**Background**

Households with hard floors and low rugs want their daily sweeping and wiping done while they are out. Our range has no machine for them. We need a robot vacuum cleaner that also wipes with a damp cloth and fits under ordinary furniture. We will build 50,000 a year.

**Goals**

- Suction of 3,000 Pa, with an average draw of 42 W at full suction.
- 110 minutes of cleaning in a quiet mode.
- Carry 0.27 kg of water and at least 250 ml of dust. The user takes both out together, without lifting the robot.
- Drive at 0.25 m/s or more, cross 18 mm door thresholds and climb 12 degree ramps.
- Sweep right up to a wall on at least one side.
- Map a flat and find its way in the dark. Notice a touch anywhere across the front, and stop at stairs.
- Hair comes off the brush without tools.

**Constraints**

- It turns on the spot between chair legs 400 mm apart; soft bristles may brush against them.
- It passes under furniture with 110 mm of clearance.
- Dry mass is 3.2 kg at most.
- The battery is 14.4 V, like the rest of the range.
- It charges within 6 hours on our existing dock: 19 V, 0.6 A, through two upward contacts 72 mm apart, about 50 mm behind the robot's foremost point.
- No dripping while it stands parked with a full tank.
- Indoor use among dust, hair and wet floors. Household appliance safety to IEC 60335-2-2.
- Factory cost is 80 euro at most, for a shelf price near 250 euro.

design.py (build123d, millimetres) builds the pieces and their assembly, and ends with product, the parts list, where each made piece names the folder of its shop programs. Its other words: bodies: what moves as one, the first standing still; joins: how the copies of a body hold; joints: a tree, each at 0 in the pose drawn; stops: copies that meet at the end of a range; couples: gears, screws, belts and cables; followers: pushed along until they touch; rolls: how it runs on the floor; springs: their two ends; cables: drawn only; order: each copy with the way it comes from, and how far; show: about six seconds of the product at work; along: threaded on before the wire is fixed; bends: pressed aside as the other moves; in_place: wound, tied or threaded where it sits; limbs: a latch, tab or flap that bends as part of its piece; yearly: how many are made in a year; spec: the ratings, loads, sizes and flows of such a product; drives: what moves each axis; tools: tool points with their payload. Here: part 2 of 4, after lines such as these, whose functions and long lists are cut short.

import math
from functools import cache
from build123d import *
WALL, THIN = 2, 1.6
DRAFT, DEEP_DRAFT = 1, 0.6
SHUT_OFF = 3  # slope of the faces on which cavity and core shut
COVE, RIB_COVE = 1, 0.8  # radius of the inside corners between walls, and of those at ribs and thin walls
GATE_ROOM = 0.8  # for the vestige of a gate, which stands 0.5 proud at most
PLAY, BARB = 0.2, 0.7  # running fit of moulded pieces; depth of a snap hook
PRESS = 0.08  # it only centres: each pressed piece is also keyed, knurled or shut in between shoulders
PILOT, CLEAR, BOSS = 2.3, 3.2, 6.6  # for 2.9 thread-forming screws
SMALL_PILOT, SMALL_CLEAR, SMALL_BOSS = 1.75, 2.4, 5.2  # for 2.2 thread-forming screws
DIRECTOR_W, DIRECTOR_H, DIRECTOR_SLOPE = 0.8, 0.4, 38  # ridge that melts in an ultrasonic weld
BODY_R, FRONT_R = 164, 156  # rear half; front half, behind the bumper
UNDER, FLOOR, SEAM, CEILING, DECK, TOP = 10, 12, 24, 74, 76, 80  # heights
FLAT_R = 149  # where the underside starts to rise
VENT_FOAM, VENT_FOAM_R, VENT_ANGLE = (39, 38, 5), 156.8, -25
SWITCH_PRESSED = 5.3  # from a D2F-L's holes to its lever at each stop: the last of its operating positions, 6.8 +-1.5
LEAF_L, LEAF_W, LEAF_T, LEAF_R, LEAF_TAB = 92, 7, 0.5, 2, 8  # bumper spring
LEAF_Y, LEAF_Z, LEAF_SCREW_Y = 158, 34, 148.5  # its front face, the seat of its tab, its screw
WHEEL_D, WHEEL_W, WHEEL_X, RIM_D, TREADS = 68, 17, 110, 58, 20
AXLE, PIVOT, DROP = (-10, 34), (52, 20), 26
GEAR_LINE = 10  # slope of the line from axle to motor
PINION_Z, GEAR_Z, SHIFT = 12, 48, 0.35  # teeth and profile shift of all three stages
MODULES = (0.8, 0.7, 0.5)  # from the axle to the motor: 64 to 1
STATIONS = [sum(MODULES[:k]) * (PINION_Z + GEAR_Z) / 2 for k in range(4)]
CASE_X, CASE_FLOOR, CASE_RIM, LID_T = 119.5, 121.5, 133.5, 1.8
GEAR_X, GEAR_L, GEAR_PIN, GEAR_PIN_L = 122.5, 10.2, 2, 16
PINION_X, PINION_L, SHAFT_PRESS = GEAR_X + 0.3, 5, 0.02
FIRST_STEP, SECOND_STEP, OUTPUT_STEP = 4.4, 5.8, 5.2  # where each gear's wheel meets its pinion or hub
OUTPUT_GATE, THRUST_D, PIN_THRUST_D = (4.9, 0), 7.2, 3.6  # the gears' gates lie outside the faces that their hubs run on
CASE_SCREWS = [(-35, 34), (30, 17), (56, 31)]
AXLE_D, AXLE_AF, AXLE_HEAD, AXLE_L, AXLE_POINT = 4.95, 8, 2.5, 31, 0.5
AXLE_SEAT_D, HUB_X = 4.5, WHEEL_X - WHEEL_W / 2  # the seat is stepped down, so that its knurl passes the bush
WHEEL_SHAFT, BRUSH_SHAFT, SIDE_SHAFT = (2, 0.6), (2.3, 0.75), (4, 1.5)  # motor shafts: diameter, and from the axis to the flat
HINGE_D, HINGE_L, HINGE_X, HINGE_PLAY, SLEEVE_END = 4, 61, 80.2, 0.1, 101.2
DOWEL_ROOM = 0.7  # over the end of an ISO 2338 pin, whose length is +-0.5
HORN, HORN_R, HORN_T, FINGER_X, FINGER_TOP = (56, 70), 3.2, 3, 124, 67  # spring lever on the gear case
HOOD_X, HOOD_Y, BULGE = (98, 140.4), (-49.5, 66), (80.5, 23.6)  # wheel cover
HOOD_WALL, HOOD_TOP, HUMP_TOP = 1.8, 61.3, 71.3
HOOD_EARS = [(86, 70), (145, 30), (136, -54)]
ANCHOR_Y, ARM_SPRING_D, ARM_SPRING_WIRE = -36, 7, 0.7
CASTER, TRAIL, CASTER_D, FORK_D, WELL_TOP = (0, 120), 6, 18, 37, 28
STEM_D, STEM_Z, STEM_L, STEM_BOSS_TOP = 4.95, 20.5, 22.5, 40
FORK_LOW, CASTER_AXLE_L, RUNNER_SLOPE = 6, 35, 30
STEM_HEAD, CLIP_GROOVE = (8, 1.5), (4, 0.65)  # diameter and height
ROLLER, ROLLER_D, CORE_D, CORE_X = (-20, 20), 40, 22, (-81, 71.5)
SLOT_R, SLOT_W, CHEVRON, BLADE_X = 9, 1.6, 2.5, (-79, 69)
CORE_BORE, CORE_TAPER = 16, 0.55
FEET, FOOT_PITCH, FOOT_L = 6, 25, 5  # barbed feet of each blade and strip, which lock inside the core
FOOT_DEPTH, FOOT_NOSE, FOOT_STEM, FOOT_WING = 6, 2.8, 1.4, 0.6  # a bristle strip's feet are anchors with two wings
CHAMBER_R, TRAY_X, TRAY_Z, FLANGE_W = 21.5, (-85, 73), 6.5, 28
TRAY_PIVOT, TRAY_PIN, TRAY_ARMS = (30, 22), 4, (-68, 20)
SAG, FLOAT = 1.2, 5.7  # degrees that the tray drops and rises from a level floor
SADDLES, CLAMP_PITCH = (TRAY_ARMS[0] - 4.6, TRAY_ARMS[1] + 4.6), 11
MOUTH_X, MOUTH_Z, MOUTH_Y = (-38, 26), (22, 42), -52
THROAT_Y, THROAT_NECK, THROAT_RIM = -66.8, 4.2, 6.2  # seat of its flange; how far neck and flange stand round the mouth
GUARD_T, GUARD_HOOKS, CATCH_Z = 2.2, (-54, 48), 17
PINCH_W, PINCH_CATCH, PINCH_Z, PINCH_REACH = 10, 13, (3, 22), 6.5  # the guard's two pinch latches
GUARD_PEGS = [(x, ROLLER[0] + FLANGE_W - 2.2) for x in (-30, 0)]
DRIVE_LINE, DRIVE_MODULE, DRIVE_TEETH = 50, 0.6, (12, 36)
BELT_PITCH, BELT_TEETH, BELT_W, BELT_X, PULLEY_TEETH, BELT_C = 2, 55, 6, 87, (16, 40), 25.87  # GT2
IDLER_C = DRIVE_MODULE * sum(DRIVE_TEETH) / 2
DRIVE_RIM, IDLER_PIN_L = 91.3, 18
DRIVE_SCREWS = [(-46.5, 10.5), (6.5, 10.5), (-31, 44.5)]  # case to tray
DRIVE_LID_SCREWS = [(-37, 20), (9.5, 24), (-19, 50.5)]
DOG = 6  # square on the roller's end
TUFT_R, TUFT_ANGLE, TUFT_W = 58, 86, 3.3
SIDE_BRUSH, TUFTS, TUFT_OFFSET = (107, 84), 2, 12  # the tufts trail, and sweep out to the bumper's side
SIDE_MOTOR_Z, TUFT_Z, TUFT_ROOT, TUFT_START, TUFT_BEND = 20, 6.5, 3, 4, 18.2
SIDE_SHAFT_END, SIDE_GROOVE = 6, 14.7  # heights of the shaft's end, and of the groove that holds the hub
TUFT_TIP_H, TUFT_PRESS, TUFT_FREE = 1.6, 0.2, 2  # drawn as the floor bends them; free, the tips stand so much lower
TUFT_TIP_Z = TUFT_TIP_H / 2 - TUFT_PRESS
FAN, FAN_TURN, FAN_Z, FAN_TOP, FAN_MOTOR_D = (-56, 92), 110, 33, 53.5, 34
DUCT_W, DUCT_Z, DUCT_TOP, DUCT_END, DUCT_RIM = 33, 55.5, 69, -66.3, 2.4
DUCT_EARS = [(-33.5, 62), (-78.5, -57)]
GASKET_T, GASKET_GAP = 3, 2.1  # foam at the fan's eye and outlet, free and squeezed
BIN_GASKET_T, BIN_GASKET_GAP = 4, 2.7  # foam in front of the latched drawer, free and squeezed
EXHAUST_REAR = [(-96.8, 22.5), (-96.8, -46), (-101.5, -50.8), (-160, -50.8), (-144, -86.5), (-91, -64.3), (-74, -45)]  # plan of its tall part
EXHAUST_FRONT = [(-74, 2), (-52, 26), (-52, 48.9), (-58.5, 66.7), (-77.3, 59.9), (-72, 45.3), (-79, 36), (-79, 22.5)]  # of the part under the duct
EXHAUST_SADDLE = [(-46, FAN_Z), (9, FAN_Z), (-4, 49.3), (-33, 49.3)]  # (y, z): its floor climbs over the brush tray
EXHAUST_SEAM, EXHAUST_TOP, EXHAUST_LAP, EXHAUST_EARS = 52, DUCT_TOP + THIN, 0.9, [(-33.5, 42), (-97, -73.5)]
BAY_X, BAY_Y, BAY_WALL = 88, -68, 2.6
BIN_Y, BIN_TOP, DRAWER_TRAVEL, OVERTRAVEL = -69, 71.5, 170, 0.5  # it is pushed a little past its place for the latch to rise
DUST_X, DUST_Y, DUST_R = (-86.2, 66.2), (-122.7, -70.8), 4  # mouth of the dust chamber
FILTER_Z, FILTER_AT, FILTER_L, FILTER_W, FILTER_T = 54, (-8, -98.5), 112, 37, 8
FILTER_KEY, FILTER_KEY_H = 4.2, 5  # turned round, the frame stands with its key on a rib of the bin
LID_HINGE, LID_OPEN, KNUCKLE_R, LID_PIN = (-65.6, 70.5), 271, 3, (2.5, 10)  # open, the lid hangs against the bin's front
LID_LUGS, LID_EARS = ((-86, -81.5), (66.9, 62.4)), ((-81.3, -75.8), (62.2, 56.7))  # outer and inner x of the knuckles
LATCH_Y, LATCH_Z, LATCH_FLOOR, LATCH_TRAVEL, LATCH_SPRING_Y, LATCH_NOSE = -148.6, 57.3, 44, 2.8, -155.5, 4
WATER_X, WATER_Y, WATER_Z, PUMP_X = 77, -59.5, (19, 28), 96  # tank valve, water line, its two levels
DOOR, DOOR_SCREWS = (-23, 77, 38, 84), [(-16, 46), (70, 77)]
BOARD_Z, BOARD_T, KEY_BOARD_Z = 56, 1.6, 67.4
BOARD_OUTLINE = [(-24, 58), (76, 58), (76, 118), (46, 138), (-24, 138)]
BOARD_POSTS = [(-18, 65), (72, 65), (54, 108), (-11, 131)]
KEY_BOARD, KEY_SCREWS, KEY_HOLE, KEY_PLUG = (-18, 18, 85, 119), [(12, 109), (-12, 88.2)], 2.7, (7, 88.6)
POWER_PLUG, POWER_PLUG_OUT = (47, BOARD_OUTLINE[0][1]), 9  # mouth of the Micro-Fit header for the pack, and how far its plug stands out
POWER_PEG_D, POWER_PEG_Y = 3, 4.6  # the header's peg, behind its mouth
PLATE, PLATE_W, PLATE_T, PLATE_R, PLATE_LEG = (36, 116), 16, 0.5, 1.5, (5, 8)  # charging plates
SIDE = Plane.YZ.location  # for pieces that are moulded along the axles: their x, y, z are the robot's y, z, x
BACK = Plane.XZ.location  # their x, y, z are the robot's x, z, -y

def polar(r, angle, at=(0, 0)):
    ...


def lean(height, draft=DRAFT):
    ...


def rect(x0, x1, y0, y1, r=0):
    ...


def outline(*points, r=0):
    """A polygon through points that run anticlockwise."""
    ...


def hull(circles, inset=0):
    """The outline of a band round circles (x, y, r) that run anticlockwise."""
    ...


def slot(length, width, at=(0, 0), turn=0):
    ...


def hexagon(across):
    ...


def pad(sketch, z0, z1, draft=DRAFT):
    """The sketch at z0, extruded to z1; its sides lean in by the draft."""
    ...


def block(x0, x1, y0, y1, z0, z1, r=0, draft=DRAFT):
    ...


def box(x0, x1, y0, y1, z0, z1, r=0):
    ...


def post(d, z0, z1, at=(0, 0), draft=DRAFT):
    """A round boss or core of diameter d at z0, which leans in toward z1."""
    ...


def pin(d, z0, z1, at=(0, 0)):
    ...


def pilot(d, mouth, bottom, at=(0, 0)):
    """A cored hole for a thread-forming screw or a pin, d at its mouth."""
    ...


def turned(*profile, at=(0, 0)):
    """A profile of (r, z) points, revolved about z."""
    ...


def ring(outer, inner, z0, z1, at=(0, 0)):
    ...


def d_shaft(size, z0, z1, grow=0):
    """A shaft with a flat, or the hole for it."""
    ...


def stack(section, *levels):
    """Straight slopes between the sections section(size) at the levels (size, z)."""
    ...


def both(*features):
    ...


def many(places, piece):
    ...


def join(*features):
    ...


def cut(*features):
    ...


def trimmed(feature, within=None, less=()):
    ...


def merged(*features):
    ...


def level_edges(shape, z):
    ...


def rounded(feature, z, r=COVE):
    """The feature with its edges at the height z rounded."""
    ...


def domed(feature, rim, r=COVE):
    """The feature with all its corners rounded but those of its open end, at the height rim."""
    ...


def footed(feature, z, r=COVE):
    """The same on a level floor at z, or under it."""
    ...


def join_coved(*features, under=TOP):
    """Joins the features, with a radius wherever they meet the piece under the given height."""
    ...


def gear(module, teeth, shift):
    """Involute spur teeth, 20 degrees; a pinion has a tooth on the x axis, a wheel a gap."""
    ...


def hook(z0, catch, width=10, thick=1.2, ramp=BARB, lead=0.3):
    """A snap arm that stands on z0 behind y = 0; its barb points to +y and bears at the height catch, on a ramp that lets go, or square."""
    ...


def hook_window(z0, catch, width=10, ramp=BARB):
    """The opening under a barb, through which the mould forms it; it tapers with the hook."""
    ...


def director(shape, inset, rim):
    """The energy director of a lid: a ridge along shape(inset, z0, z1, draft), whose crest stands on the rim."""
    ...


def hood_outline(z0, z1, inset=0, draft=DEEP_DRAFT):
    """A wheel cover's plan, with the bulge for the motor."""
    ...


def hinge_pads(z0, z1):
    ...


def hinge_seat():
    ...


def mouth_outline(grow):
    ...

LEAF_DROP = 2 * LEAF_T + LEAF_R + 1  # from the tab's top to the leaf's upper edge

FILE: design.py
def make_bumper_spring():
    """A T of spring strip: the tab lies on z = 0, the leaf hangs in front of it with its face on y = 0"""
    back, bend = LEAF_SCREW_Y - LEAF_Y, LEAF_R + LEAF_T
    with BuildPart() as spring:
        with BuildSketch(Plane.YZ):
            with BuildLine():
                Polyline((-bend, LEAF_T), (back - LEAF_TAB / 2, LEAF_T), (back - LEAF_TAB / 2, 0), (-bend, 0))
                RadiusArc((-bend, 0), (-LEAF_T, -LEAF_R), LEAF_R)
                Polyline((-LEAF_T, -LEAF_R), (-LEAF_T, LEAF_T - LEAF_DROP), (0, LEAF_T - LEAF_DROP), (0, -LEAF_R))
                RadiusArc((0, -LEAF_R), (-bend, LEAF_T), -bend)
            make_face()
        extrude(amount=LEAF_TAB / 2, both=True)
        join(box(-LEAF_L / 2, LEAF_L / 2, -LEAF_T, 0, LEAF_T - LEAF_DROP, LEAF_T - LEAF_DROP - LEAF_W))
        cut(pin(CLEAR, -1, 1, (0, back)))
    return spring.part


# ---------------------------------------------------------------- battery door, charging plates, boards

def make_battery_door():
    with BuildPart() as door:
        add(box(DOOR[0] + PLAY, DOOR[1] - PLAY, DOOR[2] + PLAY, DOOR[3] - PLAY, UNDER, FLOOR, 3.8))
        with Locations(*DOOR_SCREWS):
            add(pin(9, FLOOR, FLOOR + 2.2))
            cut(pin(6.2, UNDER, FLOOR + 0.6), pin(CLEAR, UNDER, FLOOR + 3))
    return door.part


def make_battery_pad():
    with BuildPart() as foam:
        extrude(rect(-28, 28, -8, 8, 2), 3)
    return foam.part


def make_charging_plate():
    """A pad with two legs that pass up through the chassis; its top lies on z = 0"""
    (leg, high), half = PLATE_LEG, PLATE_W / 2
    with BuildPart() as plate:
        with BuildSketch(Plane.YZ):
            with Locations((0, high - PLATE_T)):
                RectangleRounded(PLATE_W, 2 * high, 2 * PLATE_T)
                RectangleRounded(PLATE_W - 2 * PLATE_T, 2 * (high - PLATE_T), PLATE_T, mode=Mode.SUBTRACT)
                Rectangle(2 * PLATE_W, 2 * high, align=(Align.CENTER, Align.MIN), mode=Mode.SUBTRACT)
        extrude(amount=leg / 2, both=True)
        join(box(-half, half, PLATE_R - half, half - PLATE_R, -PLATE_T, 0, PLATE_R))
    return plate.part


def make_main_board():
    with BuildPart() as board:
        extrude(outline(*BOARD_OUTLINE), BOARD_T)
        cut(*(pin(CLEAR, 0, BOARD_T, at) for at in BOARD_POSTS), pin(POWER_PEG_D, 0, BOARD_T, polar(POWER_PEG_Y, 90, POWER_PLUG)))
    return board.part


def make_key_board():
    with BuildPart() as board:
        extrude(rect(*KEY_BOARD), BOARD_T)
        cut(*(pin(KEY_HOLE, 0, BOARD_T, at) for at in KEY_SCREWS))
    return board.part


# ---------------------------------------------------------------- wheel modules

def station(k):
    """The axle (0), the two gear pins (1, 2) and the motor (3)."""
    return polar(STATIONS[k], GEAR_LINE, AXLE)


def case_outline(inset=0):
    return hull([(*AXLE, 22.4), (*PIVOT, 5.8), (*station(3), 13.5), (*station(1), 20.2)], inset)


def swung(point, angle):
    """A point of the wheel arm after it has dropped by angle."""
    return polar(math.dist(point, PIVOT), math.degrees(math.atan2(point[1] - PIVOT[1], point[0] - PIVOT[0])) + angle, PIVOT)


FINGER_LEAN = lean(CASE_RIM - 1 - FINGER_X)
DROP_SWITCH = (FINGER_X - 2.5, swung((HORN[0] - 1 + FINGER_LEAN, FINGER_TOP - FINGER_LEAN), DROP)[0] - SWITCH_PRESSED)


def wheel_motor_screws():
    return [polar(8.5, GEAR_LINE + a, station(3)) for a in (90, 270)]


def make_right_gear_case():
    """Gearbox and swing arm in one."""
    horn_y, horn_z = HORN
    with BuildPart() as case:
        join(rounded(pad(case_outline(), CASE_RIM, CASE_X), CASE_X, WALL), post(6, CASE_RIM, CASE_RIM - 9.5, CASE_SCREWS[0]),
             pad(slot(24 + 2 * HORN_R, 2 * HORN_R, (horn_y, horn_z - 12), 90), CASE_RIM, CASE_RIM - HORN_T, 0),
             block(horn_y - 1, horn_y + 1, horn_z - 22, FINGER_TOP, CASE_RIM - 1, FINGER_X))  # the finger works the drop switch
        cut(rounded(pad(case_outline(THIN), CASE_RIM, CASE_FLOOR), CASE_FLOOR))
        join(post(13, CASE_X + 1, CASE_X - 4, AXLE), post(8.6, CASE_X + 1, SLEEVE_END, PIVOT, DEEP_DRAFT), post(9, CASE_FLOOR - 1, CASE_RIM, PIVOT),
             *(post(SMALL_BOSS + 0.4, CASE_FLOOR - 1, CASE_RIM, at) for at in CASE_SCREWS[1:]),
             *(pin(d, CASE_X - 2, z, station(k)) for k in (1, 2) for d, z in ((5, CASE_FLOOR), (PIN_THRUST_D, GEAR_X - PLAY))))
        cut(pin(9 - PRESS, CASE_X - 4, CASE_FLOOR, AXLE),
            post(HINGE_D + HINGE_PLAY + 2 * lean(CASE_RIM - SLEEVE_END, DEEP_DRAFT), CASE_RIM, SLEEVE_END, PIVOT, DEEP_DRAFT),
            pin(6.5, CASE_X, CASE_FLOOR, station(3)), pin(2.4, CASE_X, CASE_RIM, HORN),
            *(pin(2.8, CASE_X, CASE_FLOOR, at) for at in wheel_motor_screws()),
            *(pin(GEAR_PIN - 0.02, CASE_X - 1, GEAR_X, station(k)) for k in (1, 2)),
            pilot(SMALL_PILOT, CASE_RIM, CASE_RIM - 8, CASE_SCREWS[0]), *(pilot(SMALL_PILOT, CASE_RIM, CASE_FLOOR, at) for at in CASE_SCREWS[1:]))
    return case.part


def make_right_gear_lid():
    top, inner, keeper = CASE_RIM + LID_T, GEAR_X + GEAR_L + PLAY, PINION_X + PINION_L + 0.5
    pin_room = CASE_X - 1 + GEAR_PIN_L + DOWEL_ROOM
    lip = trimmed(pad(case_outline(THIN + 0.1), CASE_RIM - 1, CASE_RIM, 0), less=[pad(case_outline(THIN + 1.1), CASE_RIM - 1, CASE_RIM, 0),
                  box(-99, CASE_SCREWS[1][0], 0, 99, 0, top), pin(10, 0, top, PIVOT), *(pin(SMALL_BOSS + 1.4, 0, top, at) for at in CASE_SCREWS[1:])])
    with BuildPart() as lid:
        join(pad(case_outline(), CASE_RIM, top, 0), pin(6, CASE_RIM, top, CASE_SCREWS[0]), lip,
             pin(8.6, CASE_RIM, HOOD_X[1] - HOOD_WALL - 0.35, PIVOT),
             *(pin(d, z, pin_room + 1.2, station(k)) for k in (1, 2) for d, z in ((5, CASE_RIM), (PIN_THRUST_D, inner))), pin(THRUST_D, inner, top, AXLE))
        join(post(5.2, CASE_RIM, keeper, station(3)))  # keeps the pinion on its shaft
        cut(post(2.8, keeper, CASE_RIM, station(3)), pin(HINGE_D + HINGE_PLAY, CASE_RIM, 140, PIVOT), pin(AXLE_SEAT_D + PLAY, inner, top, AXLE),
            *(pin(GEAR_PIN + 0.05, inner, pin_room, station(k)) for k in (1, 2)),
            *(pin(SMALL_CLEAR, CASE_RIM, top, at) for at in CASE_SCREWS))
    return lid.part


def make_left_gear_case():
    return mirror(make_right_gear_case(), Plane.XY)


def make_left_gear_lid():
    return mirror(make_right_gear_lid(), Plane.XY)


def gear_wheel(module, teeth, z0, z1, hub):
    """A wheel with a rim, and a web in the middle."""
    rim, depth = module * (teeth - 2.5 - 2 * SHIFT) - 3.2, (z1 - z0 - 1.8) / 2
    return trimmed(pad(gear(module, teeth, -SHIFT), z0, z1, 0), less=[ring(rim, hub, z0, z0 + depth), ring(rim, hub, z1 - depth, z1)])


def make_motor_pinion():
    with BuildPart() as pinion:
        extrude(gear(MODULES[2], PINION_Z, SHIFT), PINION_L)
        cut(d_shaft(WHEEL_SHAFT, 0, PINION_L, -SHAFT_PRESS))
    return pinion.part


def make_first_gear():
    with BuildPart() as first:
        join(gear_wheel(MODULES[2], GEAR_Z, 0.8, FIRST_STEP, 11), pad(gear(MODULES[1], PINION_Z, SHIFT), FIRST_STEP, GEAR_L, 0), pin(5, 0, 1))
        cut(pin(GEAR_PIN + 0.15, 0, GEAR_L), ring(8.6, 5.2, 0, 2.6))
    return first.part


def make_second_gear():
    with BuildPart() as second:
        join(pad(gear(MODULES[0], PINION_Z, SHIFT), 0, SECOND_STEP, 0), gear_wheel(MODULES[1], GEAR_Z, SECOND_STEP, GEAR_L - 0.4, 12.6),
             pin(5, GEAR_L - 1, GEAR_L))
        cut(pin(GEAR_PIN + 0.15, 0, GEAR_L), ring(10, 5.2, GEAR_L - 2.2, GEAR_L))
    return second.part


def make_output_gear():
    with BuildPart() as output:
        join(gear_wheel(MODULES[0], GEAR_Z, 0.2, OUTPUT_STEP, 10), pin(9, CASE_FLOOR + PLAY - GEAR_X, 1), post(10, OUTPUT_STEP, GEAR_L))
        join(post(3, OUTPUT_STEP / 2, GEAR_L, OUTPUT_GATE))  # it takes the gate, outside the lid's thrust face
        cut(pin(AXLE_SEAT_D - PRESS, -1, GEAR_L))
    return output.part


AXLE_STEP = CASE_FLOOR - HUB_X - 3
AXLE_SHANK = [(AXLE_D / 2, 0), (AXLE_D / 2, AXLE_STEP), (AXLE_SEAT_D / 2, AXLE_STEP + PLAY), (AXLE_SEAT_D / 2, AXLE_L - AXLE_POINT),
              (AXLE_SEAT_D / 2 - AXLE_POINT, AXLE_L), (0, AXLE_L)]


def make_axle():
    """Hexagon head under z = 0; knurled where the hub and the output gear sit."""
    with BuildPart() as axle:
        extrude(hexagon(AXLE_AF), -AXLE_HEAD)
        add(turned((0, 0), *AXLE_SHANK))
    return axle.part


def make_wheel_hub():
    """A cup that is open toward the gear case, its closed face on z = 0."""
    r, hub_end = RIM_D / 2, CASE_X - 6 - PLAY - HUB_X
    with BuildPart() as hub:
        add(turned((0, 0), (r - 0.5, 0), (r, 0.5), (r + 0.15, WHEEL_W), (r - THIN, WHEEL_W), (r - THIN - 0.2, WALL), (6.6, WALL), (6.5, 5), (4.6, 5),
                   (4.5, hub_end), (0, hub_end)))
        fillet(level_edges(hub.part, WALL), COVE)
        rib = footed(block(4, r - 1, -0.7, 0.7, 1, 8), WALL, RIB_COVE)
        with PolarLocations(0, 6):
            join(rib, block(r - 1, r + 1, -1.2, 1.2, WHEEL_W, 2, draft=DEEP_DRAFT))
        cut(pad(hexagon(AXLE_AF + 0.05), 0, 3, 0), post(AXLE_D + 0.4, 3, 6, draft=4), pin(AXLE_D - PRESS / 2, 6, hub_end))
    return hub.part


def make_tyre():
    """Two staggered rows of blocks; it is stretched onto the hub."""
    r, half, bore = WHEEL_D / 2, WHEEL_W / 2, RIM_D / 2 - 0.6
    with BuildPart() as tyre:
        add(turned((bore, -half), (r - 0.8, -half), (r, 0.8 - half), (r, half - 0.8), (r - 0.8, half), (bore, half)))
        for side in (1, -1):
            with PolarLocations(0, TREADS, side * 90 / TREADS):
                cut(box(r - 1.8, r + 1, -1.9, 1.9, 0, side * half))
        with PolarLocations(0, 6):
            cut(box(bore - 1, RIM_D / 2 + 1, -1.2, 1.2, 2 - half, half))  # for the hub's keys
    return tyre.part


def hood_shape(inset):
    hump = block(HOOD_X[0] + inset, WHEEL_X + 12.6 - inset, HOOD_Y[0] + inset, 19 - inset, PIVOT[1], HUMP_TOP - inset, 5 - inset, DEEP_DRAFT)
    r = COVE + HOOD_WALL - inset
    return [rounded(hood_outline(PIVOT[1], HOOD_TOP - inset, inset), HOOD_TOP - inset, r), rounded(hump, HUMP_TOP - inset, r)]


def anchor_eye(reach):
    return SIDE * pin(2.4, CASE_RIM - HORN_T - 0.5, reach, (ANCHOR_Y, HORN[1]))


def make_right_wheel_cover():
    base, spring_x = PIVOT[1], CASE_RIM - HORN_T / 2
    low, high = (swung((HORN[0] - HORN_R, z), DROP) for z in (50, 70))
    rear_stop = low[0] + (high[0] - low[0]) * (HOOD_TOP - low[1]) / (high[1] - low[1])
    with BuildPart() as hood:
        join(*hood_shape(0))
        fillet([edge for edge in level_edges(hood.part, HOOD_TOP) if edge.center().X < WHEEL_X + 13.5 and HOOD_Y[0] + 3.5 < edge.center().Y < 19.5], COVE)
        join(*hinge_pads(base, base + 6), *(pin(8, base, base + WALL, at) for at in HOOD_EARS),
             box(HOOD_EARS[0][0] - 4, HOOD_EARS[0][0] + 4, HOOD_Y[1] - 5, HOOD_EARS[0][1], base, base + WALL),
             box(HOOD_X[1] - 1, HOOD_EARS[1][0], HOOD_EARS[1][1] - 4, HOOD_EARS[1][1] + 4, base, base + WALL),
             box(HOOD_EARS[2][0] - 4, HOOD_EARS[2][0] + 4, HOOD_EARS[2][1], HOOD_Y[0] + 5, base, base + WALL),
             footed(block(spring_x - 1.5, spring_x + 1.5, ANCHOR_Y - 6, ANCHOR_Y + 3.2, HOOD_TOP - 1, HORN[1] + 3.2), HOOD_TOP),
             *(pin(2, HOOD_TOP - 1, HOOD_TOP + 3, (DROP_SWITCH[0] + dx, DROP_SWITCH[1])) for dx in (-3.25, 3.25)))
        cut(*hood_shape(HOOD_WALL))
        cut(hinge_seat(), anchor_eye(CASE_RIM + 1), *(pin(CLEAR, base, base + WALL, at) for at in HOOD_EARS),
            box(FINGER_X - 0.5, CASE_RIM + 0.5, rear_stop, HORN[0] + HORN_R, HOOD_TOP - 3, HOOD_TOP),  # the ends of this slot are the arm's stops
            box(BULGE[0] + 2.6, BULGE[0] + 9, BULGE[1] + 4, 46, HOOD_TOP - 3, HOOD_TOP, 2))  # motor lead
    return hood.part


def make_left_wheel_cover():
    return mirror(make_right_wheel_cover(), Plane.YZ)


ARM_SPRING_FROM = ANCHOR_Y + 3.2
ARM_SPRING_L = HORN[0] - HORN_R - ARM_SPRING_FROM
LATCH_SPRING_D, LATCH_SPRING_WIRE, LATCH_SPRING_L = 6, 0.5, LATCH_Z - LATCH_FLOOR


def make_arm_spring():
    with BuildPart() as spring:
        add(ring(ARM_SPRING_D, ARM_SPRING_D - 2 * ARM_SPRING_WIRE, 0, ARM_SPRING_L))
    return spring.part


# ---------------------------------------------------------------- caster

def caster_bore():
    return SIDE * pin(3 - PRESS, -FORK_D, FORK_D, (-TRAIL, CASTER_D / 2))


def make_caster_fork():
    """Two sloping runners lead a step under the roller."""
    r, roof, toe = FORK_D / 2, WELL_TOP - 2 * WALL, 3
    inside = turned((0, toe), (r - 1, toe), (r - 1, roof - 1), (r - 3, roof + 1), (0, roof + 1))
    cheek = block(14.1, r, -TRAIL - 2.6, 2.6 - TRAIL, roof + 1, FORK_LOW, draft=DEEP_DRAFT)
    runner = block(2.5, 4.5, 6, r, roof + 1, toe, RIB_COVE, DEEP_DRAFT)
    slope = SIDE * pad(outline((r + 0.2 - lean(UNDER, 90 - RUNNER_SLOPE), 0), (r + 0.2, 0), (r + 0.2, UNDER)), -r, r, 0)
    with BuildPart() as fork:
        add(turned((0, STEM_Z), (4.4, STEM_Z), (4.5, roof), (r - 2.15, roof), (r - 1.9, FORK_LOW), (r - 0.1, FORK_LOW), (r, UNDER),
                   (r - 0.3, roof - 1), (r - 3, roof + WALL), (4.5, roof + WALL), (4.5, WELL_TOP), (0, WELL_TOP)))
        fillet([edge for edge in level_edges(fork.part, roof) if edge.radius > 5], COVE + WALL)
        fillet([edge for z in (roof, roof + WALL) for edge in level_edges(fork.part, z) if edge.radius < 5], COVE)
        cut(slope)
        join(*both(trimmed(runner, inside, [slope])))
        fillet([edge for edge in fork.edges(Select.NEW) if edge.center().Z > UNDER], RIB_COVE)
        join(*both(trimmed(cheek, inside)))
        cut(pin(STEM_D - PRESS, STEM_Z, WELL_TOP), caster_bore())
    return fork.part


def make_caster_roller():
    r, half, reach = CASTER_D / 2, 8, 14
    with BuildPart() as roller:
        with BuildSketch(Plane.XZ):
            with BuildLine():
                ThreePointArc((r - 1.5, -half), (r, 0), (r - 1.5, half))
                upper = [(r - 1.5, half), (r - 3, half), (r - 3.2, 1), (3.2, 1), (2.9, reach), (1.73, reach)]
                Polyline(*upper, (1.6, 0), *((x, -z) for x, z in upper[::-1]))
            make_face()
        revolve(axis=Axis.Z)
    return roller.part


STEM_GROOVE = STEM_BOSS_TOP + 0.1 - STEM_Z


def make_caster_stem():
    r, (head, high), (neck, wide) = STEM_D / 2, STEM_HEAD, CLIP_GROOVE
    with BuildPart() as stem:
        add(turned((0, -high), (head / 2, -high), (head / 2, 0), (r, 0), (r, STEM_L - AXLE_POINT), (r - AXLE_POINT, STEM_L), (0, STEM_L)))
        cut(ring(head, neck, STEM_GROOVE, STEM_GROOVE + wide))
    return stem.part


# ---------------------------------------------------------------- brush module

IDLER, BRUSH_MOTOR = polar(IDLER_C, DRIVE_LINE, ROLLER), polar(IDLER_C + BELT_C, DRIVE_LINE, ROLLER)
DRIVE_X = TRAY_X[1]
HEEL_Z = FLOOR + lean(TRAY_PIVOT[0] - ROLLER[0] - 33, SAG)  # the arms' heels meet the chassis when the tray hangs free
ARM_UNDERSIDE = [(ROLLER[0] + FLANGE_W, TRAY_Z), (ROLLER[0] + 31.5, HEEL_Z), (ROLLER[0] + 37, HEEL_Z), (TRAY_PIVOT[0] - 3, TRAY_PIVOT[1])]


def arch(r, x0, x1, centre=ROLLER, low=TRAY_Z):
    """A half round over centre, with drafted sides down to low."""
    (y, z), foot = centre, r + lean(centre[1] - low) + 0.01
    with BuildSketch() as sketch:
        with BuildLine():
            arc = ThreePointArc(polar(r, DRAFT, centre), (y, z + r), polar(r, 180 - DRAFT, centre))
            Polyline(arc @ 1, (y - foot, low), (y + foot, low), arc @ 0)
        make_face()
    return SIDE * pad(sketch.face(), x0, x1, 0)


@cache
def tray_room():
    """The brush chamber and the pocket of the roller's cap, with room for the cap's gate."""
    ends = lambda x0, x1: block(x0, x1, -99, 99, TRAY_Z, 50, draft=DEEP_DRAFT)
    return merged(domed(trimmed(arch(CHAMBER_R, -99, 99), ends(TRAY_X[0], DRIVE_X + 9)), TRAY_Z), trimmed(arch(7, -99, 0), ends(TRAY_X[0] - 7, 0)),
                  block(TRAY_X[0] - 2.2, 0, ROLLER[0] - 7.2 - GATE_ROOM, ROLLER[0] + 7.2 + GATE_ROOM, TRAY_Z, ROLLER[1] - 3, COVE))


def mouth(inset, y0, y1):
    return BACK * block(MOUTH_X[0] + inset, MOUTH_X[1] - inset, MOUTH_Z[0] + inset, MOUTH_Z[1] - inset, -y0, -y1, WALL - inset / 2)


def tray_screw_holes():
    return [SIDE * pin(SMALL_PILOT, DRIVE_X - 7, DRIVE_X + 1, at) for at in DRIVE_SCREWS]


def make_brush_tray():
    y, (py, pz) = ROLLER[0], TRAY_PIVOT
    ends = lambda x0: block(x0, DRIVE_X + 9, -99, 99, TRAY_Z, 50, draft=DEEP_DRAFT)
    flange = outline((y - FLANGE_W, TRAY_Z), (y + FLANGE_W, TRAY_Z), (y + FLANGE_W, TRAY_Z + 1.8), (y, TRAY_Z + 2.6), (y - FLANGE_W, TRAY_Z + 1.8))
    arm = outline((y + 20, TRAY_Z), *ARM_UNDERSIDE, (py + 2, pz), (py + 1.5, pz + 2), (py - 4, pz + 4), (y + 15, 33))
    with BuildPart() as tray:
        add(trimmed(arch(CHAMBER_R + WALL, -99, 99), ends(TRAY_X[0] - WALL)))
        join_coved(mouth(0, y, MOUTH_Y))
        join(trimmed(arch(9, -99, 0), ends(TRAY_X[0] - 9)))
        fillet([edge for edge in tray.edges(Select.NEW) if edge.center().Z > TRAY_Z + 1], COVE)
        join(SIDE * pad(flange, TRAY_X[0] - WALL, DRIVE_X + 1, 0))
        fillet([edge for edge in tray.edges(Select.NEW).filter_by(Axis.X) if edge.center().Z > TRAY_Z + 1 and edge.length > FLANGE_W], COVE)
        join(*(trimmed(SIDE * pad(arm, x - 3, x + 3, 0), block(x - 2, x + 2, -99, 99, TRAY_Z, 40, draft=DEEP_DRAFT)) for x in TRAY_ARMS),
             *(SIDE * pin(TRAY_PIN, x, s + math.copysign(1.6, s - x), TRAY_PIVOT) for x, s in zip(TRAY_ARMS, SADDLES)),
             *(block(x - 7, x + 7, y + side * (FLANGE_W - 1.8), y + side * FLANGE_W, TRAY_Z, catch) for x in GUARD_HOOKS
               for side, catch in ((1, PINCH_CATCH), (-1, CATCH_Z))),
             *(block(DRIVE_X - 8.5, DRIVE_X + 1, sy - 2.6 - (sy > y) * 1.5, sy + 2.6 + (sy < y) * 1.5, TRAY_Z if sz < 20 else 30, sz + 2.4)
               for sy, sz in DRIVE_SCREWS))
        cut(tray_room(), box(DRIVE_X, DRIVE_X + 20, -99, 99, 0, 60))
        cut(mouth(WALL - 0.3, MOUTH_Y, y), *tray_screw_holes(), *(pin(2 + PLAY, TRAY_Z, TRAY_Z + 3, at) for at in GUARD_PEGS))
    return tray.part


def make_pivot_clamp():
    with BuildPart() as clamp:
        extrude(slot(CLAMP_PITCH + 5.2, 5.2, turn=90), WALL)
        with GridLocations(0, CLAMP_PITCH, 1, 2):
            Hole(SMALL_CLEAR / 2)
    return clamp.part

def drive_outline(inset=0):
    return hull([(*DRIVE_SCREWS[0], 4.4), (*DRIVE_SCREWS[1], 4.4), (*BRUSH_MOTOR, 12.6), (*DRIVE_SCREWS[2], 4.4)], inset)


def brush_motor_screws():
    return [polar(8, DRIVE_LINE + a, BRUSH_MOTOR) for a in (90, 270)]


BEARING_SEAT_D, BEARING_SEAT = 20.95, (DRIVE_X + 1, DRIVE_X + 5.5)  # bored for a 6801 bearing


def make_drive_case():
    floor = DRIVE_X + WALL
    with BuildPart() as case:
        add(pad(drive_outline(), DRIVE_RIM, DRIVE_X, DEEP_DRAFT))
        cut(pad(drive_outline(THIN), DRIVE_RIM, floor, DEEP_DRAFT))
        join(post(25, floor - 1, DRIVE_X + 6, ROLLER), post(6.6, floor - 1, DRIVE_X + 6, IDLER),
             *(post(SMALL_BOSS + 0.4, floor - 1, DRIVE_RIM, at, DEEP_DRAFT) for at in DRIVE_LID_SCREWS))
        cut(pin(BEARING_SEAT_D, *BEARING_SEAT, ROLLER), post(BEARING_SEAT_D, BEARING_SEAT[1], DRIVE_X + 6, ROLLER, -30),
            pin(18.6, DRIVE_X, floor, ROLLER), pin(10.1, DRIVE_X, floor, BRUSH_MOTOR), pin(2.97, DRIVE_X + 1.3, DRIVE_X + 6, IDLER),
            *(pin(2.8, DRIVE_X, floor, at) for at in brush_motor_screws()), *(pin(SMALL_CLEAR, DRIVE_X, floor, at) for at in DRIVE_SCREWS),
            *(pilot(SMALL_PILOT, DRIVE_RIM, floor + 2, at) for at in DRIVE_LID_SCREWS))
    return case.part


def make_drive_cover():
    top, pin_room = DRIVE_RIM + THIN, DRIVE_X + 1.3 + IDLER_PIN_L + DOWEL_ROOM
    lip = trimmed(pad(drive_outline(THIN + 0.1), DRIVE_RIM - 1, DRIVE_RIM, 0),
                  less=[pad(drive_outline(THIN + 1.1), DRIVE_RIM - 1, DRIVE_RIM, 0), *(pin(SMALL_BOSS + 1.4, 0, top, at) for at in DRIVE_LID_SCREWS)])
    with BuildPart() as cover:
        join(pad(drive_outline(), DRIVE_RIM, top, 0), lip, pin(6.6, DRIVE_RIM - 0.6, pin_room + 1.2, IDLER))
        cut(pin(3.05, DRIVE_RIM - 1, pin_room, IDLER), *(pin(SMALL_CLEAR, DRIVE_RIM, top, at) for at in DRIVE_LID_SCREWS))
    return cover.part


def pitch_radius(teeth):
    return teeth * BELT_PITCH / (2 * math.pi)


def belt_point(s, h):
    """The point s along the belt, clockwise from the top of the motor's pulley, and h outside the pitch line; the idler lies at +x."""
    r1, r2 = map(pitch_radius, PULLEY_TEETH)
    a = math.asin((r1 - r2) / BELT_C)
    run, wrap = BELT_C * math.cos(a), r2 * (math.pi - 2 * a)
    if s < run:
        return (r1 + h) * math.sin(a) + s * math.cos(a), (r1 + h) * math.cos(a) - s * math.sin(a)
    if s < run + wrap:
        return polar(r2 + h, math.degrees(math.pi / 2 - a - (s - run) / r2), (BELT_C, 0))
    if s < 2 * run + wrap:
        s -= run + wrap
        return BELT_C + (r2 + h) * math.sin(a) - s * math.cos(a), -(r2 + h) * math.cos(a) - s * math.sin(a)
    return polar(r1 + h, math.degrees(a - math.pi / 2 - (s - 2 * run - wrap) / r1))


def make_brush_belt():
    """GT2, drawn with a tooth where it crosses the line of centres at the motor."""
    r1, r2 = map(pitch_radius, PULLEY_TEETH)
    a, length = math.asin((r1 - r2) / BELT_C), BELT_PITCH * BELT_TEETH
    first = length - r1 * (math.pi / 2 + a)
    tooth = [(-0.62, -0.26), (-0.4, -0.75), (0, -0.95), (0.4, -0.75), (0.62, -0.26)]
    inside = [belt_point((first + k * BELT_PITCH + u) % length, h) for k in range(BELT_TEETH) for u, h in tooth]
    with BuildPart() as belt:
        extrude(hull([(0, 0, r1 + 0.38), (BELT_C, 0, r2 + 0.38)]), BELT_W / 2, both=True)
        extrude(outline(*inside[::-1]), BELT_W, both=True, mode=Mode.SUBTRACT)
    return belt.part


def pulley_teeth(teeth, z0, z1, phase):
    """GT2 grooves."""
    r = pitch_radius(teeth) - 0.27
    return trimmed(pin(2 * r, z0, z1), less=[pad(slot(2.6, 1.3, polar(r + 0.5, phase + 360 * k / teeth), phase + 360 * k / teeth), z0, z1, 0)
                                             for k in range(teeth)])


def make_motor_pulley():
    """Its z = 0 is the motor's face."""
    low, high = BELT_X - DRIVE_X - BELT_W / 2 - 0.2, BELT_X - DRIVE_X + BELT_W / 2 + 0.1
    with BuildPart() as pulley:
        join(post(7, low, 4.4), pulley_teeth(PULLEY_TEETH[0], low, high, 0), pin(12, high, high + 0.9))
        cut(d_shaft(BRUSH_SHAFT, 0, high + 1, -SHAFT_PRESS))
    return pulley.part


def make_idler_pulley():
    """The belt's large pulley with the pinion that drives the roller; z = 0 is the case's back."""
    low, high = BELT_X - DRIVE_X - BELT_W / 2 - 0.1, DRIVE_RIM - DRIVE_X - 0.8
    with BuildPart() as idler:
        join(pad(gear(DRIVE_MODULE, DRIVE_TEETH[0], SHIFT), 6.2, low - 0.9, 0), pin(27.5, low - 0.9, low),
             pulley_teeth(PULLEY_TEETH[1], low, high, 180 / PULLEY_TEETH[1]))
        cut(pin(3.2, 0, high), rounded(turned((3.3, low + 0.8), (9.8, low + 0.8), (9.9, high), (3.2, high)), low + 0.8))
    return idler.part


def dog(across, z0, z1, draft=DRAFT):
    return pad(rect(-across / 2, across / 2, -across / 2, across / 2, 0.8), z0, z1, draft)


def make_roller_gear():
    """Its hub runs in the ball bearing and takes the roller's square; z = 0 is the case's back."""
    with BuildPart() as wheel:
        join(pad(gear(DRIVE_MODULE, DRIVE_TEETH[1], -SHIFT), 6.5, 9.7, 0), pin(14.4, 6, 6.5),
             turned((0, 0), (5.6, 0), (6 + PRESS / 2, 0.6), (6 + PRESS / 2, 6), (0, 6)))
        cut(Rot(0, 0, -DRIVE_LINE) * dog(DOG + 0.4, 0, 7.8), ring(16, 9, 8.3, 9.7))
    return wheel.part


def chevron(width, r0, r1, shorter=0, draft=0):
    """A shallow V along the roller, standing on its +y side from r0 to r1."""
    (z0, z1), half = (BLADE_X[0] + shorter, BLADE_X[1] - shorter), width / 2
    middle = (z0 + z1) / 2
    return Plane.ZX.location * pad(outline((z0, -CHEVRON - half), (middle, CHEVRON - half), (z1, -CHEVRON - half), (z1, half - CHEVRON),
                                           (middle, CHEVRON + half), (z0, half - CHEVRON)), r0, r1, draft)


def core_bore():
    return [post(CORE_BORE, CORE_X[0], CORE_X[1] - WALL, draft=CORE_TAPER), post(2.8, CORE_X[1] - WALL, DRIVE_X + 4)]


def foot_places():
    """Along the roller, and the bore's radius there."""
    places = [sum(BLADE_X) / 2 + FOOT_PITCH * (k - (FEET - 1) / 2) for k in range(FEET)]
    return [(z, CORE_BORE / 2 - lean(z - CORE_X[0], CORE_TAPER)) for z in places]


def barbed_feet():
    """They pass through the floor of a slot, and spring out against the bore."""
    half, web, feet = FOOT_L / 2, chevron(SLOT_W, 2, SLOT_R), []
    for z, r in foot_places():
        arrow = outline((r - 2.8, z - half + 0.6), (r - 1.2, z - half - BARB), (SLOT_R, z - half - BARB), (SLOT_R, z + half + BARB),
                        (r - 1.2, z + half + BARB), (r - 2.8, z + half - 0.6))
        wall = trimmed(pin(CORE_D, z - FOOT_L, z + FOOT_L), less=[core_bore()[0], box(-CORE_D, CORE_D, 0, CORE_D, z - half, z + half)])
        feet.append(trimmed(web, SIDE * pad(arrow, -CORE_D, CORE_D, 0), [wall]))
    return feet


def anchor_feet():
    """Nylon is too stiff for solid barbs: these wings fold toward their stem to pass the floor of a slot."""
    nose, stem, tip, web, feet = FOOT_NOSE / 2, FOOT_STEM / 2, FOOT_L / 2 + BARB, chevron(SLOT_W, 0, SLOT_R), []
    for z, r in foot_places():
        crotch = r - FOOT_DEPTH + 1
        side = [(r - FOOT_DEPTH, nose), (r, tip), (r, tip - FOOT_WING), (crotch, nose - FOOT_WING / 2), (crotch, stem), (SLOT_R, stem)]
        anchor = outline(*((u, z - v) for u, v in side), *((u, z + v) for u, v in side[::-1]))
        wall = trimmed(pin(CORE_D, z - FOOT_L, z + FOOT_L), less=[core_bore()[0], box(-CORE_D, CORE_D, 0, CORE_D, z - stem, z + stem)])
        feet.append(trimmed(web, SIDE * pad(anchor, -CORE_D, CORE_D, 0), [wall]))
    return feet


def make_roller_core():
    """Its square tapers, so that the far end can be swung out of the tray."""
    half, web = FOOT_L / 2 + 0.05, chevron(SLOT_W + 0.1, SLOT_R, 5, draft=DEEP_DRAFT)
    windows = [trimmed(web, Plane.ZX.location * block(z - half, z + half, -5, 5, SLOT_R, 5, draft=DEEP_DRAFT)) for z, _ in foot_places()]
    with BuildPart() as core:
        join(pin(CORE_D, *CORE_X), dog(DOG + 0.3, CORE_X[1], DRIVE_X + 6, 4.5))
        cut(*core_bore())
        with PolarLocations(0, 4):
            cut(chevron(SLOT_W + 0.1, SLOT_R, CORE_D), *windows)
    return core.part


def make_roller_blade():
    with BuildPart() as blade:
        add(chevron(SLOT_W, SLOT_R, ROLLER_D / 2, 0.2))
        add(pin(ROLLER_D - 1, *CORE_X), mode=Mode.INTERSECT)
        join(*barbed_feet())
    return blade.part


def make_bristle_strip():
    middle, half = sum(BLADE_X) / 2, (BLADE_X[1] - BLADE_X[0]) / 2
    with BuildPart() as strip:
        join(chevron(SLOT_W, SLOT_R, CORE_D / 2 + 1, 0.2), *anchor_feet())
        spots = [(z, CHEVRON * (1 - 2 * abs(z - middle) / half)) for z in (middle + 4 * k + 2 for k in range(-18, 18))]
        join(*(Plane.ZX.location * post(1.2, CORE_D / 2, math.sqrt((ROLLER_D / 2 - 0.1) ** 2 - (abs(x) + 1.4) ** 2), (z, x), -5) for z, x in spots))
    return strip.part


def make_roller_plug():
    """Closes the core's open end at z = 0 and carries the stub axle."""
    with BuildPart() as plug:
        add(turned((0, -9), (2.2, -9), (2.5 + PRESS / 2, -8.6), (2.5 + PRESS / 2, -4.4), (3.4, -4.4), (3.4, -1.6), (CORE_D / 2, -1.6),
                   (CORE_D / 2, 0),
                   (7.95, 0), (7.88, 6.5), (7.6, 7), (6.5, 7), (6.3, 0), (1.3, 0), (1.1, -7.5), (0, -7.5)))
    return plug.part


def make_felt_washer():
    with BuildPart() as felt:
        add(ring(20, 7, 0, 2))
    return felt.part


def make_roller_cap():
    """Holds the roller's ball bearing, and stands on the guard; its open face lies on z = 0."""
    with BuildPart() as cap:
        add(trimmed(pad(slot(40, 13.8, (0, 6.9 - 20), 90), 0, -6.2), box(-9, 9, TRAY_Z - ROLLER[1] - 1, 9, -9, 1)))
        cut(pin(11 - PRESS, 0, -5), pin(9, 0, -5.2), block(-5, 5, -12, -7.4, 0, -4.6),
            Plane.YZ.location * pad(outline((-30, -7), (TRAY_Z - ROLLER[1] + lean(7), -7), (TRAY_Z - ROLLER[1], 0), (-30, 0)), -9, 9, 0))
    return cap.part


def guard_places(side, catch):
    """On the tray's front (1) or rear (-1) catches, with y pointing into the tray."""
    return [Location((x, ROLLER[0] + side * (FLANGE_W - lean(catch - TRAY_Z)), 0), (0, 0, 90 + 90 * side)) for x in GUARD_HOOKS]


def pinch_shape(*corners):
    """A section across a pinch latch, with draft on its sides from the parting."""
    sides = [block(-PINCH_W / 2, PINCH_W / 2, -10, 10, TRAY_Z, z, draft=SHUT_OFF) for z in (0, PINCH_Z[1] + 1)]
    return trimmed(SIDE * pad(outline(*corners), -PINCH_W, PINCH_W, 0), merged(*sides))


def pinch_latch():
    """A hairpin spring: its free leg has a square barb, and ends under the guard in a tab for the finger."""
    (tab, top), catch = PINCH_Z, PINCH_CATCH
    return pinch_shape((-5.6, TRAY_Z), (-4.2, TRAY_Z), (-3.9, top - 2), (-1.9, top - 2), (-1.6, tab), (-0.3, tab), (-0.1, catch), (BARB, catch),
                       (BARB, catch + 0.5), (-0.4, catch + 3.5), (-0.5, top - 2.2), (-1.6, top), (-5.3, top))


def make_brush_guard():
    """Two square hooks hold its rear edge; with both latches pinched, its front swings down and off."""
    y, low = ROLLER[0], TRAY_Z - GUARD_T
    front, rear = guard_places(1, PINCH_CATCH), guard_places(-1, CATCH_Z)
    with BuildPart() as guard:
        join(box(TRAY_X[0] - 9, DRIVE_X - 0.3, y - FLANGE_W - 2.4, y + FLANGE_W + 2.4, low, TRAY_Z, 3),
             *many(front, box(-PINCH_W, PINCH_W, -PINCH_REACH, 4, low, TRAY_Z, 2)))
        chamfer(guard.edges().group_by(Axis.Z)[0], 1.2)
        cut(box(CORE_X[0], CORE_X[1] - 1.5, y - 16, y + 16, low, TRAY_Z, 2), *many(rear, hook_window(TRAY_Z, CATCH_Z, ramp=0)),
            *many(front, box(-PINCH_W / 2 - 1.2, PINCH_W / 2 + 1.2, -4.2, 3.8, low, TRAY_Z)))
        join(*many(rear, hook(TRAY_Z, CATCH_Z, thick=2.1, ramp=0, lead=1.4)), *many(front, pinch_latch()),
             *(turned((0, TRAY_Z), (1, TRAY_Z), (0.95, TRAY_Z + 1.2), (0.3, TRAY_Z + 2.8), (0, TRAY_Z + 2.8), at=at) for at in GUARD_PEGS))
    return guard.part


LIP_SECTION, LIP_L = [(-6, 0), (-6, -1), (1, -3.8), (1.6, -3.4), (0, 0)], 150


def make_floor_lip():
    """A rubber profile behind the roller."""
    with BuildPart() as lip:
        extrude(outline(*LIP_SECTION), LIP_L / 2, both=True)
    return lip.part


def make_throat():
    """A thin bellows that lets the tray float; its flange lies in the bay's wall at z = 0, and its collar is stretched over the tray's mouth."""
    neck, skin, end = THROAT_NECK + 0.05, 0.9, THROAT_Y - MOUTH_Y - 4.6
    folds = [(neck, -1.6), (0.6, -5), (3.6, -8.4), (0.6, -12.2)]
    with BuildPart() as throat:
        join(pad(mouth_outline(THROAT_RIM), 0, 1, 0), stack(mouth_outline, (neck, 0), *folds, (0.6, end)))
        cut(stack(mouth_outline, (neck - skin, 1), *((grow - skin, z) for grow, z in folds), (-0.9, -13.2), (-0.9, end)))
    return throat.part


# ---------------------------------------------------------------- side brush

TUFT_PLACES = [Rot(0, 0, 360 * k / TUFTS) * Pos(0, TUFT_OFFSET) for k in range(TUFTS)]


def make_side_brush_hub():
    """Two tongues in its boss snap into the shaft's groove; pulled by hand, they let go."""
    end, groove, r = SIDE_SHAFT_END, SIDE_GROOVE, TUFT_OFFSET
    root, top = groove - 4.7, groove + 0.9
    bead = turned((1.8, groove - 0.15), (2.3, groove - 0.65), (2.3, groove + 0.65), (1.8, groove + 0.15))
    beads = [trimmed(bead, box(-1.2, 1.2, side, 3 * side, end, top)) for side in (1, -1)]
    with BuildPart() as hub:
        add(turned((0, 3.6), (r - 1, 3.6), (r - 0.1, 4.5), (r, TUFT_Z), (r - 0.2, 9.4), (9.2, 9.4), (9, 5.6), (4.6, 5.6), (4, top), (0, top)))
        join(*many(TUFT_PLACES, SIDE * pin(5.4, -2, TUFT_BEND - 0.2, (0, TUFT_Z))))
        cut(trimmed(d_shaft(SIDE_SHAFT, end, 16, 0.1), less=beads),
            *(box(1.4 * x, 2.2 * x, 1.3 * y, 5 * y, root, 16) for x in (1, -1) for y in (1, -1)),  # slits beside the tongues
            *(box(-1.8, 1.8, 3.2 * y, 5 * y, root, 16) for y in (1, -1)))
        cut(*many(TUFT_PLACES, SIDE * pin(TUFT_ROOT, TUFT_START, TUFT_BEND, (0, TUFT_Z))))
    return hub.part


def make_tuft(tip_z=TUFT_TIP_Z):
    """Nylon bristles along x, from the hub down to the floor."""
    with BuildPart() as tuft:
        for x, z, wide, high in ((TUFT_BEND, TUFT_Z, TUFT_ROOT - 0.1, TUFT_ROOT - 0.2), (TUFT_R, tip_z, TUFT_W, TUFT_TIP_H)):
            with BuildSketch(Plane.YZ.offset(x)):
                with Locations((0, z)):
                    Ellipse(wide / 2, high / 2)
        loft()
        add(SIDE * pin(TUFT_ROOT, TUFT_START, TUFT_BEND, (0, TUFT_Z)))
    return tuft.part


# ---------------------------------------------------------------- air way

def duct_shape(inset, z0, z1, draft=SHUT_OFF, end=DUCT_END + 0.5):
    half = DUCT_W / 2 - inset
    return [block(FAN[0] - half, FAN[0] + half, end, FAN[1], z0, z1, draft=draft), post(41 - 2 * inset, z0, z1, FAN, draft)]


def duct_room():
    return [rounded(room, DUCT_Z + THIN) for room in duct_shape(THIN, DUCT_TOP, DUCT_Z + THIN, end=DUCT_END - 5)]


def duct_flange(z0, z1, draft):
    return block(FAN[0] - DUCT_W / 2 - DUCT_RIM, FAN[0] + DUCT_W / 2 + DUCT_RIM, DUCT_END, DUCT_END + THIN, z0, z1, draft=draft)


def make_duct():
    """A trough from the bin's outlet to the fan's eye."""
    with BuildPart() as duct:
        join(*duct_shape(0, DUCT_TOP, DUCT_Z), duct_flange(DUCT_TOP, DUCT_Z - DUCT_RIM, DEEP_DRAFT),
             *(pad(slot(20, 8, (x + math.copysign(6, FAN[0] - x), y)), DUCT_TOP, DUCT_TOP - WALL, 0) for x, y in DUCT_EARS))
        cut(*duct_room())
        cut(pin(26, DUCT_Z, DUCT_Z + THIN, FAN), *(pin(CLEAR, DUCT_Z, DUCT_TOP, at) for at in DUCT_EARS))
    return duct.part


def make_duct_lid():
    face = DUCT_TOP + DIRECTOR_H
    lip = trimmed(merged(*duct_shape(THIN + 0.1, DUCT_TOP - 1, face, 0, DUCT_END + 8)), less=duct_shape(THIN + 1.1, DUCT_TOP - 1, face, 0))
    ridge = trimmed(director(lambda *sizes: merged(*duct_shape(*sizes, end=DUCT_END - 5)), THIN / 2, DUCT_TOP), box(-200, 0, DUCT_END, 200, 0, TOP))
    with BuildPart() as lid:
        join(*duct_shape(0, face, face + THIN, 0), duct_flange(face, DUCT_TOP + THIN + DUCT_RIM, 0), lip, ridge)
    return lid.part


def make_duct_gasket():
    """A foam frame on the duct's flange, which the bin presses on."""
    half, top = DUCT_W / 2, DUCT_TOP + THIN
    with BuildPart() as gasket:
        for grow, mode in ((DUCT_RIM, Mode.ADD), (-THIN, Mode.SUBTRACT)):
            extrude(rect(-half - grow, half + grow, DUCT_Z - grow, top + grow, 1), BIN_GASKET_T, mode=mode)
    return gasket.part


def make_throat_gasket():
    """A foam frame over the joint of throat and bay wall, which the bin presses on."""
    with BuildPart() as gasket:
        extrude(mouth_outline(THROAT_RIM + 2.3), BIN_GASKET_T)
        extrude(mouth_outline(THROAT_NECK - 0.7), BIN_GASKET_T, mode=Mode.SUBTRACT)
    return gasket.part


def make_fan_gasket():
    with BuildPart() as gasket:
        add(ring(39, 29, 0, GASKET_T))
    return gasket.part


def make_fan_mount():
    """A rubber cup ring between the fan's motor and its seat; the fan's case lies on z = 0."""
    r = FAN_MOTOR_D / 2
    with BuildPart() as mount:
        add(turned((r - 0.4, -10), (r + 1.7, -10), (r + 2.15, -9), (r + 2.15, -3), (r + 5, -3), (r + 5, 0), (r - 0.4, 0)))
    return mount.part


def exhaust_plan(inset, tall=False):
    with BuildSketch() as sketch:
        Polygon(*EXHAUST_REAR, *([(EXHAUST_REAR[-1][0], EXHAUST_REAR[0][1])] if tall else EXHAUST_FRONT), align=None)
        fillet(sketch.vertices(), 2 * WALL)
        if inset:
            offset(amount=-inset, kind=Kind.INTERSECTION)
    return sketch.face()


def exhaust_trough(inset, top, r):
    """The lower half, or its hollow; its floor climbs over the brush tray."""
    (rear, low), (front, _), *crest = EXHAUST_SADDLE
    with BuildSketch() as side:
        Polygon((-120, low), (rear, low), *crest[::-1], (front, low), (120, low), (120, TOP), (-120, TOP), align=None)
        fillet(side.vertices(), 2 * WALL)
        if inset:
            offset(amount=-inset)
    with BuildPart() as trough:
        add(pad(exhaust_plan(inset), top, low - 1, SHUT_OFF))
        add(SIDE * pad(side.face(), -200, 0, 0), mode=Mode.INTERSECT)
    return domed(trough.part, top, r)


def exhaust_room(lid):
    """The hollow of the upper or the lower half."""
    if lid:
        return merged(pad(exhaust_plan(EXHAUST_LAP), EXHAUST_SEAM, EXHAUST_SEAM + EXHAUST_LAP, 0),
                      rounded(pad(exhaust_plan(WALL, True), EXHAUST_SEAM, EXHAUST_TOP - WALL, SHUT_OFF), EXHAUST_TOP - WALL))
    return exhaust_trough(WALL, EXHAUST_SEAM + EXHAUST_LAP, COVE)


def exhaust_mouths(z):
    """What is cut off its ends, at the fan's outlet and at the grille's foam."""
    ox, oy = FAN_OUTLET
    return [Location(FAN, FAN_TURN) * block(ox - GASKET_GAP, 0, oy - 14, oy + 14, EXHAUST_SEAM, z, draft=-DEEP_DRAFT),
            Rot(0, 0, 180 - VENT_ANGLE) * block(VENT_FOAM_R + 0.2, 190, -30, 30, EXHAUST_SEAM, z, draft=-DEEP_DRAFT)]


def exhaust_ears(z):
    (fx, fy), (rx, ry) = EXHAUST_EARS
    ears = merged(pad(slot(30, 8, (fx - 11, fy)), EXHAUST_SEAM, z, 0), pad(slot(16, 8, (rx, ry + 4), 90), EXHAUST_SEAM, z, 0))
    return trimmed(ears, less=[pin(CLEAR, 0, TOP, at) for at in EXHAUST_EARS])


def make_exhaust_duct():
    """A trough from the fan's outlet, over the brush tray, to the left grille; its tongue laps into the lid."""
    with BuildPart() as duct:
        add(exhaust_trough(0, EXHAUST_SEAM, WALL))
        join(pad(exhaust_plan(EXHAUST_LAP + 0.1), EXHAUST_SEAM, EXHAUST_SEAM + EXHAUST_LAP - 0.1, 0), exhaust_ears(EXHAUST_SEAM - WALL))
        cut(exhaust_room(False), *exhaust_mouths(0), *exhaust_mouths(TOP))
    return duct.part


def make_exhaust_lid():
    with BuildPart() as lid:
        join(pad(exhaust_plan(0), EXHAUST_SEAM, EXHAUST_SEAM + EXHAUST_LAP + 1.8, SHUT_OFF),
             rounded(pad(exhaust_plan(0, True), EXHAUST_SEAM, EXHAUST_TOP, SHUT_OFF), EXHAUST_TOP, WALL), exhaust_ears(EXHAUST_SEAM + WALL))
        cut(exhaust_room(True), *exhaust_mouths(TOP))
    return lid.part


def make_outlet_gasket():
    """A foam frame between the fan's outlet and the exhaust duct."""
    with BuildPart() as gasket:
        for half, mode in ((11.7, Mode.ADD), (8.2, Mode.SUBTRACT)):
            extrude(rect(-half, half, -half, half, 1), GASKET_T, mode=mode)
    return gasket.part


def make_exhaust_foam():
    high, wide, thick = VENT_FOAM
    with BuildPart() as foam:
        extrude(rect(-high / 2, high / 2, -wide / 2, wide / 2, 2), thick)
    return foam.part


# ---------------------------------------------------------------- drawer

@cache
def bin_skin():
    return turned((0, FLOOR), (FLAT_R + 3.3, FLOOR), (BODY_R, SEAM - 2), (BODY_R, SEAM), (BODY_R - lean(BIN_TOP - SEAM), BIN_TOP), (0, BIN_TOP))


def bin_ports(reach):
    """Dust inlet, air outlet and the valve's hole, through the front wall, and the seat of the throat's gasket."""
    depth = -BIN_Y + 3.6
    return [BACK * block(MOUTH_X[0] + 3, MOUTH_X[1] - 3, MOUTH_Z[0] + 2.5, MOUTH_Z[1] - 2.5, reach, depth, 2),
            BACK * box(FAN[0] - 14.5, FAN[0] + 14.5, DUCT_Z + 3, DUCT_TOP - 0.2, reach, depth - 1.2, 2),
            BACK * pin(8, reach, depth - 0.6, (WATER_X, WATER_Z[0])),
            BAY_FACE * pad(mouth_outline(THROAT_RIM + 3), 0, BIN_GASKET_GAP, 0)]


def latch_faces(z):
    """The rear and the front face of the latch's nose at a height."""
    taper = lean(z - LATCH_Z, DEEP_DRAFT)
    return LATCH_Y - LATCH_NOSE + taper, LATCH_Y - taper


def latch_window(reach):
    return BACK * box(-11, 11, LATCH_Z - LATCH_TRAVEL, BIN_TOP + 2, 159.5, reach)


def tank_shape(inset, z0, z1, draft):
    """The tank's plan: across the rear and forward along the right side, round the latch's well."""
    right, divider, side, front = BAY_X - 1.8, DUST_Y[0] - 2.1, DUST_X[1] + 2.1, BIN_Y - 1.8
    with BuildSketch() as sketch:
        Polygon((-right, -200), (right, -200), (right, front), (side, front), (side, divider), (-right, divider), align=None)
        Circle(BODY_R - 2.7, mode=Mode.INTERSECT)
        add(rect(-16.6, 16.6, -200, LATCH_Y + 1.9), mode=Mode.SUBTRACT)
        fillet(sketch.vertices(), 2.2)
        if inset:
            offset(amount=-inset)
    return pad(sketch.face(), z0, z1, draft)


def dust_outline(inset, r=DUST_R):
    return rect(DUST_X[0] + inset, DUST_X[1] - inset, DUST_Y[0] + inset, DUST_Y[1] - inset, max(r - inset, 0.5))


def knuckle(x0, x1):
    return SIDE * pin(2 * KNUCKLE_R, x0, x1, LID_HINGE)


def hinge_bores(d, knuckles):
    return [SIDE * pin(d, *ends, LID_HINGE) for ends in knuckles]


def make_bin():
    """Dust chamber in front, water tank behind it and along its right side."""
    (hy, hz), floor = LID_HINGE, FLOOR + WALL
    well = lambda z0, z1: domed(trimmed(block(-15, 15, -200, LATCH_Y + 0.3, z0, z1, draft=DEEP_DRAFT), post(2 * BODY_R - 5.4, z0, z1, draft=DEEP_DRAFT)), z0)
    slope = rounded(turned((0, floor), (FLAT_R + 2.6, floor), (BODY_R + 8, SEAM + 6.3), (BODY_R + 8, TOP), (0, TOP)), floor, 6)
    with BuildPart() as drawer:
        add(rounded(block(-BAY_X, BAY_X, -200, BIN_Y, BIN_TOP, FLOOR, 2.8, DEEP_DRAFT), FLOOR, WALL))
        add(bin_skin(), mode=Mode.INTERSECT)
        for ends in LID_LUGS:
            join(knuckle(*ends), box(*ends, BIN_Y - 1, hy, hz - KNUCKLE_R, BIN_TOP))
        cut(pad(dust_outline(0), BIN_TOP, FILTER_Z, DEEP_DRAFT), rounded(pad(dust_outline(1, 3), FILTER_Z, floor, DEEP_DRAFT), floor),
            domed(trimmed(tank_shape(0, BIN_TOP, FLOOR, DEEP_DRAFT), slope), BIN_TOP),
            well(BIN_TOP, LATCH_FLOOR), well(FLOOR - 1, LATCH_FLOOR - WALL))
        join(post(4, LATCH_FLOOR - 1, LATCH_FLOOR + 3, (0, LATCH_SPRING_Y)),
             block(DUST_X[0] + 0.3, DUST_X[0] + FILTER_KEY + 2.5, sum(DUST_Y) / 2 - 1, sum(DUST_Y) / 2 + 1, floor - 1, FILTER_Z - 0.2, draft=DEEP_DRAFT))
        cut(*bin_ports(-BIN_Y - 1), latch_window(170), *hinge_bores(LID_PIN[0] + 0.3, LID_LUGS))
    return drawer.part
